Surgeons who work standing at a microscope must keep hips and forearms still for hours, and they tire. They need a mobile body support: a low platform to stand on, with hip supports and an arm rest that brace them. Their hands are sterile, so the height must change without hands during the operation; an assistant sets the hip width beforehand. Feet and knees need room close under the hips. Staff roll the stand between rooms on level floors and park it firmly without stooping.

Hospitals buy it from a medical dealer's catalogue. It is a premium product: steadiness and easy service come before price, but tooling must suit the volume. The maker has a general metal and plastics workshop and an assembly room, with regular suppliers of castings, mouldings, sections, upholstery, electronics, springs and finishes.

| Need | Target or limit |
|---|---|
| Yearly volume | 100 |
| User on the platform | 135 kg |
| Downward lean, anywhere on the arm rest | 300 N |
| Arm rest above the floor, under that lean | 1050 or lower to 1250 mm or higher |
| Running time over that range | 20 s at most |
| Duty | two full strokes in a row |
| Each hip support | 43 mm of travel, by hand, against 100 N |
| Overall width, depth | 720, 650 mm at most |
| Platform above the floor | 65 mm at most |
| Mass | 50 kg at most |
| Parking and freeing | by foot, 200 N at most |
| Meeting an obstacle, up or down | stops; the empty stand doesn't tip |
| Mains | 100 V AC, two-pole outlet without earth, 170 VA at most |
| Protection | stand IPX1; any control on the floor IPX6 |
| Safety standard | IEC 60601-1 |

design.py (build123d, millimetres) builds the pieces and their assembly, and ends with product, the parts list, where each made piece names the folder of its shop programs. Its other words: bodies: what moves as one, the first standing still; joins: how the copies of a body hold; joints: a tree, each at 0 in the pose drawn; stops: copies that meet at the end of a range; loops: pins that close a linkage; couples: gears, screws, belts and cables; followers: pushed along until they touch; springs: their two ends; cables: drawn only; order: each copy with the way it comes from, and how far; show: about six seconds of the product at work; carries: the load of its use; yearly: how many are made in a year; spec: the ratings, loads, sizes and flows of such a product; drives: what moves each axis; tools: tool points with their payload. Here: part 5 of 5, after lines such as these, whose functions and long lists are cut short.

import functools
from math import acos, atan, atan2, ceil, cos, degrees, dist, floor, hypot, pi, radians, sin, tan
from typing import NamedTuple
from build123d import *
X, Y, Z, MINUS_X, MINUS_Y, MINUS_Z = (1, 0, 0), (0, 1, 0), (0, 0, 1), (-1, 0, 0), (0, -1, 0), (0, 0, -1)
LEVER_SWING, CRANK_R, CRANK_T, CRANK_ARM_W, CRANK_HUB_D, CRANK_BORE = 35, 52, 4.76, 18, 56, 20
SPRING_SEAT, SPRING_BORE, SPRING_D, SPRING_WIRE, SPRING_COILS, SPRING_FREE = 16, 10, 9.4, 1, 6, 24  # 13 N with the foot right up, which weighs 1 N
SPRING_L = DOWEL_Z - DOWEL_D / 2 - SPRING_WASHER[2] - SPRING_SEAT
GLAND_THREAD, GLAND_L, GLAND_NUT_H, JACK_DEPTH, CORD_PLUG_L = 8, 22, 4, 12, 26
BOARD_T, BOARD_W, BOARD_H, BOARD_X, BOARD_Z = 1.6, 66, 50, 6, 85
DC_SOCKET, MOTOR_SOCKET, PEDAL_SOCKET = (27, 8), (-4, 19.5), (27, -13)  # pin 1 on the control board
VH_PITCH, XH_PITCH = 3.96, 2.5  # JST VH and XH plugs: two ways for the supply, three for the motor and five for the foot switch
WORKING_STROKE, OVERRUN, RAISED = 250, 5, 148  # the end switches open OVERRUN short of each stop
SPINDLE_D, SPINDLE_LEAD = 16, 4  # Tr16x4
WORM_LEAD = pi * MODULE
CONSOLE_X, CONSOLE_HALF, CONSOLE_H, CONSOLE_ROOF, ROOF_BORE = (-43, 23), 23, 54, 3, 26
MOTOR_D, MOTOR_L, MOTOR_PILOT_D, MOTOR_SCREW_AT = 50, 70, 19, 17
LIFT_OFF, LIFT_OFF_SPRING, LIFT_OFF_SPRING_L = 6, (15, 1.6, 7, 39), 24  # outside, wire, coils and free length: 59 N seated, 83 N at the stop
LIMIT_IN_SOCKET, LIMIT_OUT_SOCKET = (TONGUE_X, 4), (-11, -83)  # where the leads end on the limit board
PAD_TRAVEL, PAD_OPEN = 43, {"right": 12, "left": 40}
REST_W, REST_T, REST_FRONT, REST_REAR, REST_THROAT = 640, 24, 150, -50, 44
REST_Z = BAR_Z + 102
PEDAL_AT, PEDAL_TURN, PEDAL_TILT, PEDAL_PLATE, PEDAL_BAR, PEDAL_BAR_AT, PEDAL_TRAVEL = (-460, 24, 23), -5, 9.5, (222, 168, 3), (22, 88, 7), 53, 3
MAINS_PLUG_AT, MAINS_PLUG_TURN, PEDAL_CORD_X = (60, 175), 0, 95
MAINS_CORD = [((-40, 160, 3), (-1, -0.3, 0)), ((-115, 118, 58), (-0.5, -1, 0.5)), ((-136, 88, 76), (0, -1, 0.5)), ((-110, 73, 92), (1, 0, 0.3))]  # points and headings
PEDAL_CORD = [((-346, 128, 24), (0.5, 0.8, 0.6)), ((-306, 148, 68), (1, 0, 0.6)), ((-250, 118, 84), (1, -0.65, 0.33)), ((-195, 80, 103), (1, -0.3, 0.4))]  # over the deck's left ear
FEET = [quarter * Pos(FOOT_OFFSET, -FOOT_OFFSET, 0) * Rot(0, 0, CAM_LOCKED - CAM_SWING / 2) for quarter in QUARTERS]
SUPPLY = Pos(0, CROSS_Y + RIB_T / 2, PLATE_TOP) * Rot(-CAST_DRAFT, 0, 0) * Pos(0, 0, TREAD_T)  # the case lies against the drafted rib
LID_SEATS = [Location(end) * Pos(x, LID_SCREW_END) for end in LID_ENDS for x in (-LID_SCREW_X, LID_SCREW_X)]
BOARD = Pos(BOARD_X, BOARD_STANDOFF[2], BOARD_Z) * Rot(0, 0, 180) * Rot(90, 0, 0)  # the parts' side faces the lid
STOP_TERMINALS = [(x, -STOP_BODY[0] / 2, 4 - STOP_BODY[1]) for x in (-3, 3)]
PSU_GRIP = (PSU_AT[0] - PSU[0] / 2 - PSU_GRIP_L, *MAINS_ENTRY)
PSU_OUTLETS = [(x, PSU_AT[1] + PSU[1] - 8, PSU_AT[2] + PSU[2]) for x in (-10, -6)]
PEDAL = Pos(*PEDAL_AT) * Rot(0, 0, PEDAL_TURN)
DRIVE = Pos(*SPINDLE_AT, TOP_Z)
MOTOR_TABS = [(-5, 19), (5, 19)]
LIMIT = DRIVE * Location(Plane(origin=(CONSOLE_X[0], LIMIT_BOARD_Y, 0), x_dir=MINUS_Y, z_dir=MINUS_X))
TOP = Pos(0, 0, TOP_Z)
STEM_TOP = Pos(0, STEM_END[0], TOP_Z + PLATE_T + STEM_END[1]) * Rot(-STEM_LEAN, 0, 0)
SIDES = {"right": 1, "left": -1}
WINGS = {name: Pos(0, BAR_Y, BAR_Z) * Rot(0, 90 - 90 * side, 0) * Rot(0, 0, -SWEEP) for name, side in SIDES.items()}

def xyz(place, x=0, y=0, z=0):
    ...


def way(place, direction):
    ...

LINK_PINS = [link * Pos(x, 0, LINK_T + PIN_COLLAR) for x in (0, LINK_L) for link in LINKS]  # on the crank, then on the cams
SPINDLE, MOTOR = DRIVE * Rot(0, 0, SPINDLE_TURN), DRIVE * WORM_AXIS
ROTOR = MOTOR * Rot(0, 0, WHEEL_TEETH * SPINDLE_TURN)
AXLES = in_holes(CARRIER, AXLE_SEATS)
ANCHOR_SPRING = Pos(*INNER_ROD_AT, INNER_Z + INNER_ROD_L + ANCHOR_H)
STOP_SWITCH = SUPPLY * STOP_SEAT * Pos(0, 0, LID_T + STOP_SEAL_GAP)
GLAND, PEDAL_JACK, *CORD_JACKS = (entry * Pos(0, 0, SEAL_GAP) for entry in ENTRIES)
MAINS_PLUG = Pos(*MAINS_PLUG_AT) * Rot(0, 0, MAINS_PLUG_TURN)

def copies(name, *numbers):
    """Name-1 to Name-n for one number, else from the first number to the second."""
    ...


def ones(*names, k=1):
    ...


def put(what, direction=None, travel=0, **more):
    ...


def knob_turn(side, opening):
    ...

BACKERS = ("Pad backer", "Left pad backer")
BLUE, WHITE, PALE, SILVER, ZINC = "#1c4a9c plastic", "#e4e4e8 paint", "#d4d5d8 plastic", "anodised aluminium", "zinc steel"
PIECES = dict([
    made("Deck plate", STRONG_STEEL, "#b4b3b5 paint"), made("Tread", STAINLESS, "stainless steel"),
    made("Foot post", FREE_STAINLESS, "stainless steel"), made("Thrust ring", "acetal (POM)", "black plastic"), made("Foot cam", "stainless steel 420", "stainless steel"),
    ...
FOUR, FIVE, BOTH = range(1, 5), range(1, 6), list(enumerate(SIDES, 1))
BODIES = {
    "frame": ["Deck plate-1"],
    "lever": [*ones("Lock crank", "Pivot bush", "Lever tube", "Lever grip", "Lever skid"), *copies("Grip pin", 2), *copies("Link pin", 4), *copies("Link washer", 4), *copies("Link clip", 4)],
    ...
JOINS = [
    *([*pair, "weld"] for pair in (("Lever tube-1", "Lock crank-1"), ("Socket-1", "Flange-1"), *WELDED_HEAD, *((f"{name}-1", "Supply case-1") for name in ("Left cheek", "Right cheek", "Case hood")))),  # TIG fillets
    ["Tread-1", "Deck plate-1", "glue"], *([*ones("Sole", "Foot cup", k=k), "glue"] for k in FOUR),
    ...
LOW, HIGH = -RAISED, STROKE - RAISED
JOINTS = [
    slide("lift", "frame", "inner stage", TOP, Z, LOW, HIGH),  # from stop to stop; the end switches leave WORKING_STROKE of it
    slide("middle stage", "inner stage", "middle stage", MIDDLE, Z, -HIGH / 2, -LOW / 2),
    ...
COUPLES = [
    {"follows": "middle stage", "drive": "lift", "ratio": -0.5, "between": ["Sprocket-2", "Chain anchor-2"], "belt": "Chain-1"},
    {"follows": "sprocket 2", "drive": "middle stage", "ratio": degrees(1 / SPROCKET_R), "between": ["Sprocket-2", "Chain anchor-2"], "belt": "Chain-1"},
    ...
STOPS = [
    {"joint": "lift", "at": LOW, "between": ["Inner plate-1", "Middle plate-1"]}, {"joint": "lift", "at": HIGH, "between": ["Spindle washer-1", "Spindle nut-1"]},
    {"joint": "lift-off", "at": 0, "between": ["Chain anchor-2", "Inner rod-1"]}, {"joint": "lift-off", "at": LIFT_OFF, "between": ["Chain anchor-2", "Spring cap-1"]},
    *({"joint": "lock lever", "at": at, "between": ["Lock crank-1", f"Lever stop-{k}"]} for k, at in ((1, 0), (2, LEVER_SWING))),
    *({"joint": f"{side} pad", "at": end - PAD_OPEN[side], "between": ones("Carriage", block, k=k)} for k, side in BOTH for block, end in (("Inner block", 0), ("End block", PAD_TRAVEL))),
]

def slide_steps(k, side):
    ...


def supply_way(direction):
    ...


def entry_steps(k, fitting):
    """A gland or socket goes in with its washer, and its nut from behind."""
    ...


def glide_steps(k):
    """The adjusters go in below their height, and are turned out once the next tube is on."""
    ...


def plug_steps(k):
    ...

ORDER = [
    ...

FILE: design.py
    {"group": "carrier", "steps": [
        put("Carrier-1"), put("Spindle nut-1", Y, 35), put("Spindle nut lock-1", X, 42), put(copies("Sprocket axle", 2), MINUS_Y, 25), put("@chain", MINUS_Y, 30),
        *(put(f"Axle clip-{k}", way(axle, MINUS_X), 30) for k, axle in enumerate(AXLES, 1)), put("Trip strip-1", MINUS_X, 10), put(copies("Trip screw", 2), MINUS_X, 15)]},
    {"group": "column", "steps": [
        put("Console-1"), put(ones("Thrust bearing outer", "Thrust bearing inner"), MINUS_Z, 60), put("@spindle", MINUS_Z, 60), put("Bearing retainer-1", MINUS_Z, 200), put(copies("Retainer screw", 4), MINUS_Z, 15),
        put("@motor", MINUS_Y, 50, lead=WORM_LEAD, at=xyz(MOTOR)), put(ones("Worm bearing outer", "Worm bearing inner"), Y, 12), put("Worm clip-1", way(ROTOR, MINUS_X), 20),
        put("Worm cover-1", Y, 10), put(copies("Motor screw", 2), Y, 60),
        put("@carrier", MINUS_Z, 100, lead=SPINDLE_LEAD, at=xyz(DRIVE)), put(ones("Spindle screw", "Spindle washer"), MINUS_Z, 125), put("@limit board", MINUS_X, 30), put(copies("Limit board screw", 2), MINUS_X, 12),
        put("@inner plate", MINUS_Z, 130), put("Anchor spring-1", path=[[0, 0, 20], [0, -30, 0], [-30, 0, 0]]), put("Spring cap-1", path=[[0, 0, 22], [0, -30, 0], [-30, 0, 0]]), put("Inner anchor screw-1", Z, 45),
        put("Middle plate-1", MINUS_Z, 10), put(copies("Carrier screw", 4), MINUS_Z, 20), put("Fixed rod-1", MINUS_Z, 190), put("Anchor washer-1", Z, 10), put("Fixed anchor screw-1", Z, 20),
        put("Inner tube-1", Z, 260), put(copies("Inner tube screw", 4), MINUS_Z, 110), put("Top plate-1", Z, 25), put(copies("Inner tube screw", 5, 8) + copies("Console screw", 4), Z, 25), put("Window collar-1", Z, 25),
        *glide_steps(2), put("Middle tube-1", Z, 350), put(copies("Middle tube screw", 4), MINUS_Z, 25), *plug_steps(2),
        *glide_steps(1), put("Foot plate-1", MINUS_Z, 10), put("Fixed rod screw-1", MINUS_Z, 20), put("Outer tube-1", Z, 430), *plug_steps(1),
        put(copies("Rim pin", 8), Z, 10), put("@outer rim", Z, 190), put("@middle rim", Z, 110), put("Pedestal-1", MINUS_Z, 10), put(copies("Column screw", 8), MINUS_Z, 35)]},
    put("@column", Z, 20), put(copies("Pedestal bolt", 4), MINUS_Z, 50),
    {"group": "supply", "steps": [
        put("Supply case-1"), put(copies("Board standoff", 4) + copies("Case nut", 3, 4), supply_way(MINUS_Y), 10), put(copies("Case nut", 2), supply_way(Y), 5),
        *(put(f"Lid standoff-{k}", way(SUPPLY * seat, MINUS_Z), 5) for k, seat in enumerate(LID_SEATS, 1)),
        put("Left cheek-1", MINUS_X, 10), put("Right cheek-1", X, 10), put("Case hood-1", supply_way(Z), 20)]},
    put("@supply", supply_way(Y), 80), put(copies("Case screw", 2), supply_way(MINUS_Y), 35),
    put("Power supply-1", path=[supply_way(move) for move in ((0, 10, 0), (0, 0, 16), (0, 60, 0))]), put(copies("Supply screw", 4), supply_way(Y), 80),
    put("Control board-1", supply_way(Y), 70), put(copies("Board screw", 4), supply_way(Y), 70),
    *entry_steps(1, "Cable gland-1"), *entry_steps(2, "Pedal socket-1"), *entry_steps(3, "Cord socket-1")[:-1],
    put("Gland nut-3", path=[supply_way(move) for move in ((10, 0, 0), (0, 0, -5), (0, 60, 0))]),  # in under the case's upper lip
    {"group": "stop", "steps": [put(ones("Stop switch", "Stop button")), put("Stop seal-1", way(STOP_SWITCH, MINUS_Z), 25)]},
    {"group": "lid", "steps": [put("Supply lid-1"), put("@stop", way(STOP_SWITCH, Z), 25), put("Stop nut-1", way(STOP_SWITCH, MINUS_Z), 25)]},
    put("Lid gasket-1", supply_way(Y), 20), put("@lid", supply_way(Y), 50), *(put(f"Lid screw-{k}", way(SUPPLY * seat, Z), 10) for k, seat in enumerate(LID_SEATS, 1)),
    {"group": "flange", "steps": [put("Flange-1"), put("Socket-1", Z, 12)]}, put("@flange", Z, 15), put(copies("Flange bolt", 4), Z, 65),
    # The cap's lead is plugged into the limit board's tongue as the cap goes on
    {"group": "cap", "steps": [put("Cap-1"), put("Stem seal-1", MINUS_Z, 70), *entry_steps(4, "Cord socket-2")]}, put("@cap", Z, 70),
    {"group": "head", "steps": [
        put("Stem-1"), put("Stem plate-1", way(STEM_TOP, Z), 10), put("Bar centre-1", Y, 60), *(put(f"Bar wing-{k}", way(WINGS[side], X), 10) for k, side in BOTH), put("Bar cover-1", MINUS_Y, 10),
        put(copies("Rest post", 2), Z, 10), put(copies("Rest saddle", 2), Z, 10)]},
    put("@head", Z, 110), put("Stem screw-1", Y, 20), put(copies("Clamp screw", 2), Y, 50),
    *(step for k, side in BOTH for step in slide_steps(k, side)),
    {"group": "rest", "steps": [put("Rest core-1"), put("Arm rest-1", in_place="poured")]}, put("@rest", Z, 15), put(copies("Rest screw", 4), MINUS_Z, 14),
    # The coiled cord comes with its plugs on and is only plugged in; each plug has its own way, so the three are listed apart
    put("Cord plug-1", MINUS_X, 15), put("Cord plug-2", way(CORD_JACKS[1], Z), 15), put("Coiled cord-1", in_place="threaded"),
    put("Pedal plug-1", MINUS_X, 15), put("Mains plug-1", Z, 10),
    put([*ones("Foot switch base", "Foot switch plate"), *copies("Foot switch bar", 2)], Z, 20),
]


def cable(d, finish, *stations):
    """Each station: body, its frame, a point and a heading in that frame."""
    return {"d": d, "finish": finish, "through": [[body, xyz(frame, *at), way(frame, heading)] for body, frame, at, heading in stations]}


def on(body, frame, *points):
    return [(body, frame, at, heading) for at, heading in points]


WORLD, CONTROL, LEAD_D = Location(), SUPPLY * BOARD, 2
PLUG_TOP, PLUG_L, JACK_IN = BOARD_T + 11, 15, (0, 0, -JACK_DEPTH)

# Supply rails
#   100 V AC, 1.7 A: mains plug > sheathed cord > gland > cord grip of the power supply. Its fuses and terminals lie inside its double insulation, so there is no earth.
#   24 V DC, 3.4 A at most, on parts for 8 A: power supply > stop button > J1 of the control board > relay K1 (up) or K2 (down) > J2 > cord socket > coiled cord
#     > cord socket in the cap > J1 of the limit board > both end switches and the safety switch > J2 > motor, and back through the other relay, transistor Q1 (35 A) and the shunt.
#   24 V DC, 20 mA: J3 of the control board > pedal socket > black cord > the foot switch's two bars > the relays' coils and the controller U1.
#   5 V DC, 10 mA: regulator U2 > U1.
# The stop button latches, and cuts the 24 V to motor, relays and controller; both relays drop and short the motor.
# To move, a bar must close its make contact, which feeds a relay, and open its break contact, which lies in a loop on a core of its own; only then U1 opens Q1.
# So one welded contact, or a core that touches COMMON, moves nothing; the cord's screen is at 0 V, so that crushing it blows R6; and U1 locks out when the two contacts disagree.
# Against a jammed bar, the other bar stops the lift without U1 (both motor leads are then at +24 V), and U1 gives 5 s, 80 mm, to each tread.
# U1 ramps the motor up after the relay has closed and down before it opens, so that no relay switches current.
# Lifting: U1 reads the shunt, and stops at 0.4 A (130 N) over the running current until the lift has been lowered. Without U1, Q2 and Q3 shut Q1 at 3.1 A (0.45 A idle, then 330 N/A),
# at 3.4 A when cold, which leaves at most 740 N over the column's weight and drag; the empty stand tips at about 1150 N on its feet.
# Lowering: the motor can't pull the rest down on what it meets. That bears the column's 157 N, the anchor spring's 59 to 83 N and what the surgeon leans on it;
# the safety switch opens the motor's lead after 1.9 mm and still lets it rise. The empty stand tips at 270 N.
CABLES = [
    cable(5.4, PALE, *on("frame", MAINS_PLUG, ((-15, 0, 7.5), MINUS_X)), *on("frame", WORLD, *MAINS_CORD), *on("frame", GLAND, ((0, 0, GLAND_L), MINUS_Z)), *on("frame", SUPPLY, (PSU_GRIP, X))),
    cable(LEAD_D, "red plastic", *on("frame", SUPPLY, (PSU_OUTLETS[1], Z), ((-3, 38, 68), Y)), *on("frame", STOP_SWITCH, (STOP_TERMINALS[1], Y))),
    cable(LEAD_D, "red plastic", *on("frame", STOP_SWITCH, (STOP_TERMINALS[0], MINUS_Y)), *on("frame", SUPPLY, ((-14, 40, 76), Z)), *on("frame", CONTROL, ((*DC_SOCKET, PLUG_TOP), MINUS_Z))),
    cable(LEAD_D, "black plastic", *on("frame", SUPPLY, (PSU_OUTLETS[0], Z), ((-12, 34, 92), Z)), *on("frame", CONTROL, ((DC_SOCKET[0], DC_SOCKET[1] + VH_PITCH, PLUG_TOP), MINUS_Z))),
    cable(5, "black rubber", *on("frame", PEDAL, ((PEDAL_CORD_X, PEDAL_PLATE[1] / 2 - 12, -9), Y)), *on("frame", WORLD, *PEDAL_CORD), *on("frame", PEDAL_JACK, ((0, 0, 46), MINUS_Z))),
    cable(3, "grey plastic", *on("frame", PEDAL_JACK, (JACK_IN, MINUS_Z)), *on("frame", CONTROL, ((PEDAL_SOCKET[0], PEDAL_SOCKET[1] + 2 * XH_PITCH, BOARD_T + 7), MINUS_Z))),
    # The coiled cord, which is a piece, joins the next two
    cable(4, "grey plastic", *on("frame", CONTROL, ((MOTOR_SOCKET[0] + VH_PITCH, MOTOR_SOCKET[1], PLUG_TOP), Z)), *on("frame", CORD_JACKS[0], (JACK_IN, Z))),
    cable(4, "grey plastic", *on("inner stage", CORD_JACKS[1], (JACK_IN, MINUS_Z)), *on("inner stage", TOP, ((-32, 40, 42), (-0.3, -1, 0))),
          *on("inner stage", LIMIT, *(((LIMIT_IN_SOCKET[0], LIMIT_IN_SOCKET[1] + y, BOARD_T + 5), MINUS_Y) for y in (PLUG_L, 0)))),
    *(cable(LEAD_D, colour, *on("inner stage", LIMIT, *(((LIMIT_OUT_SOCKET[0] + k * VH_PITCH, LIMIT_OUT_SOCKET[1] + y, BOARD_T + 5), Y) for y in (0, PLUG_L))),
            *on("inner stage", MOTOR, ((MOTOR_TABS[k][0], MOTOR_D / 2 + 5, 12 - CONSOLE_HALF - MOTOR_L), MINUS_Y)))
      for k, colour in enumerate(("red plastic", "black plastic"))),
]

product = {
    "name": "Surgeon body support stand",
    "yearly": 100,
    "pieces": PIECES,
    "bodies": BODIES,
    "joins": JOINS,
    "joints": JOINTS,
    "couples": COUPLES,
    "stops": STOPS,
    "loops": [{"between": [f"link {k}", f"cam {k}"], "at": xyz(LINK_PINS[k + 3]), "axis": list(Z)} for k in FOUR],
    "followers": [*({"joint": f"foot {k}", "between": ones("Foot dowel", "Foot cam", k=k), "toward": 1} for k in FOUR),
                  *({"joint": f"end switch {k}", "between": [f"Switch plunger-{k}", "Trip strip-1"], "toward": -1} for k in (1, 2)),
                  {"joint": "safety switch", "between": ["Safety plunger-1", "Chain anchor-2"], "toward": -1}],
    "springs": [*({"copy": f"Foot spring-{k}", "from": ["frame", xyz(foot, z=SPRING_SEAT)], "to": [f"foot {k}", xyz(foot, z=SPRING_SEAT + SPRING_L)]} for k, foot in enumerate(FEET, 1)),
                {"copy": "Anchor spring-1", "from": ["anchor", xyz(ANCHOR_SPRING)], "to": ["inner stage", xyz(ANCHOR_SPRING, z=LIFT_OFF_SPRING_L)]},
                {"copy": "Coiled cord-1", "from": ["frame", xyz(CORD_JACKS[0], 3, 0, CORD_PLUG_L)], "to": ["inner stage", xyz(CORD_JACKS[1], 3, 0, CORD_PLUG_L)]}],  # the cord only stretches with the lift and holds nothing
    "cables": CABLES,
    # Rated and peak are what motor and gearing can give, and the mechanism bears; the control board holds the push to 880 N
    "drives": [{"joint": "lift", "by": ["Motor stator-1", "Motor rotor-1"], "rated": 1500, "peak": 2100, "speed": 16}],  # no brake: worm and spindle lock themselves
    "tools": [{"on": "Arm rest-1", "at": [0, (REST_FRONT + REST_THROAT) / 2, REST_Z + REST_T], "payload_kg": 30}],
    "carries": [{"on": ["Tread-1"], "newtons": 1325}, {"on": ["Arm rest-1"], "newtons": 300},
                *({"on": [f"{name}-1"], "newtons": 100, "way": [side, 0, 0]} for name, side in zip(BACKERS, SIDES.values()))],
    "order": ORDER,
    "show": [
        {"move": {"lock lever": LEVER_SWING}, "seconds": 0.6}, {"move": {"lock lever": 0}, "seconds": 0.6},
        {"move": {"pedal down": PEDAL_TRAVEL}, "seconds": 0.2}, {"move": {"lift": LOW + OVERRUN}, "seconds": 1.4}, {"move": {"pedal down": 0, "pedal up": PEDAL_TRAVEL}, "seconds": 0.2},
        {"move": {"lift": HIGH - OVERRUN}, "seconds": 2}, {"move": {"pedal up": 0}, "seconds": 0.2},
        {"move": {f"{side} knob": knob_turn(side, PAD_TRAVEL) for side in SIDES}, "seconds": 0.7}, {"move": {f"{side} knob": knob_turn(side, 0) for side in SIDES}, "seconds": 1},
    ],
    "spec": {"grams": 44000, "volts": 100, "watts": 170, "ip": 1,
             "work": [{"drive": f"{side} knob", "by": "hand", "out": f"{side} pad", "travel": PAD_TRAVEL, "newtons": 100} for side in SIDES]},
}
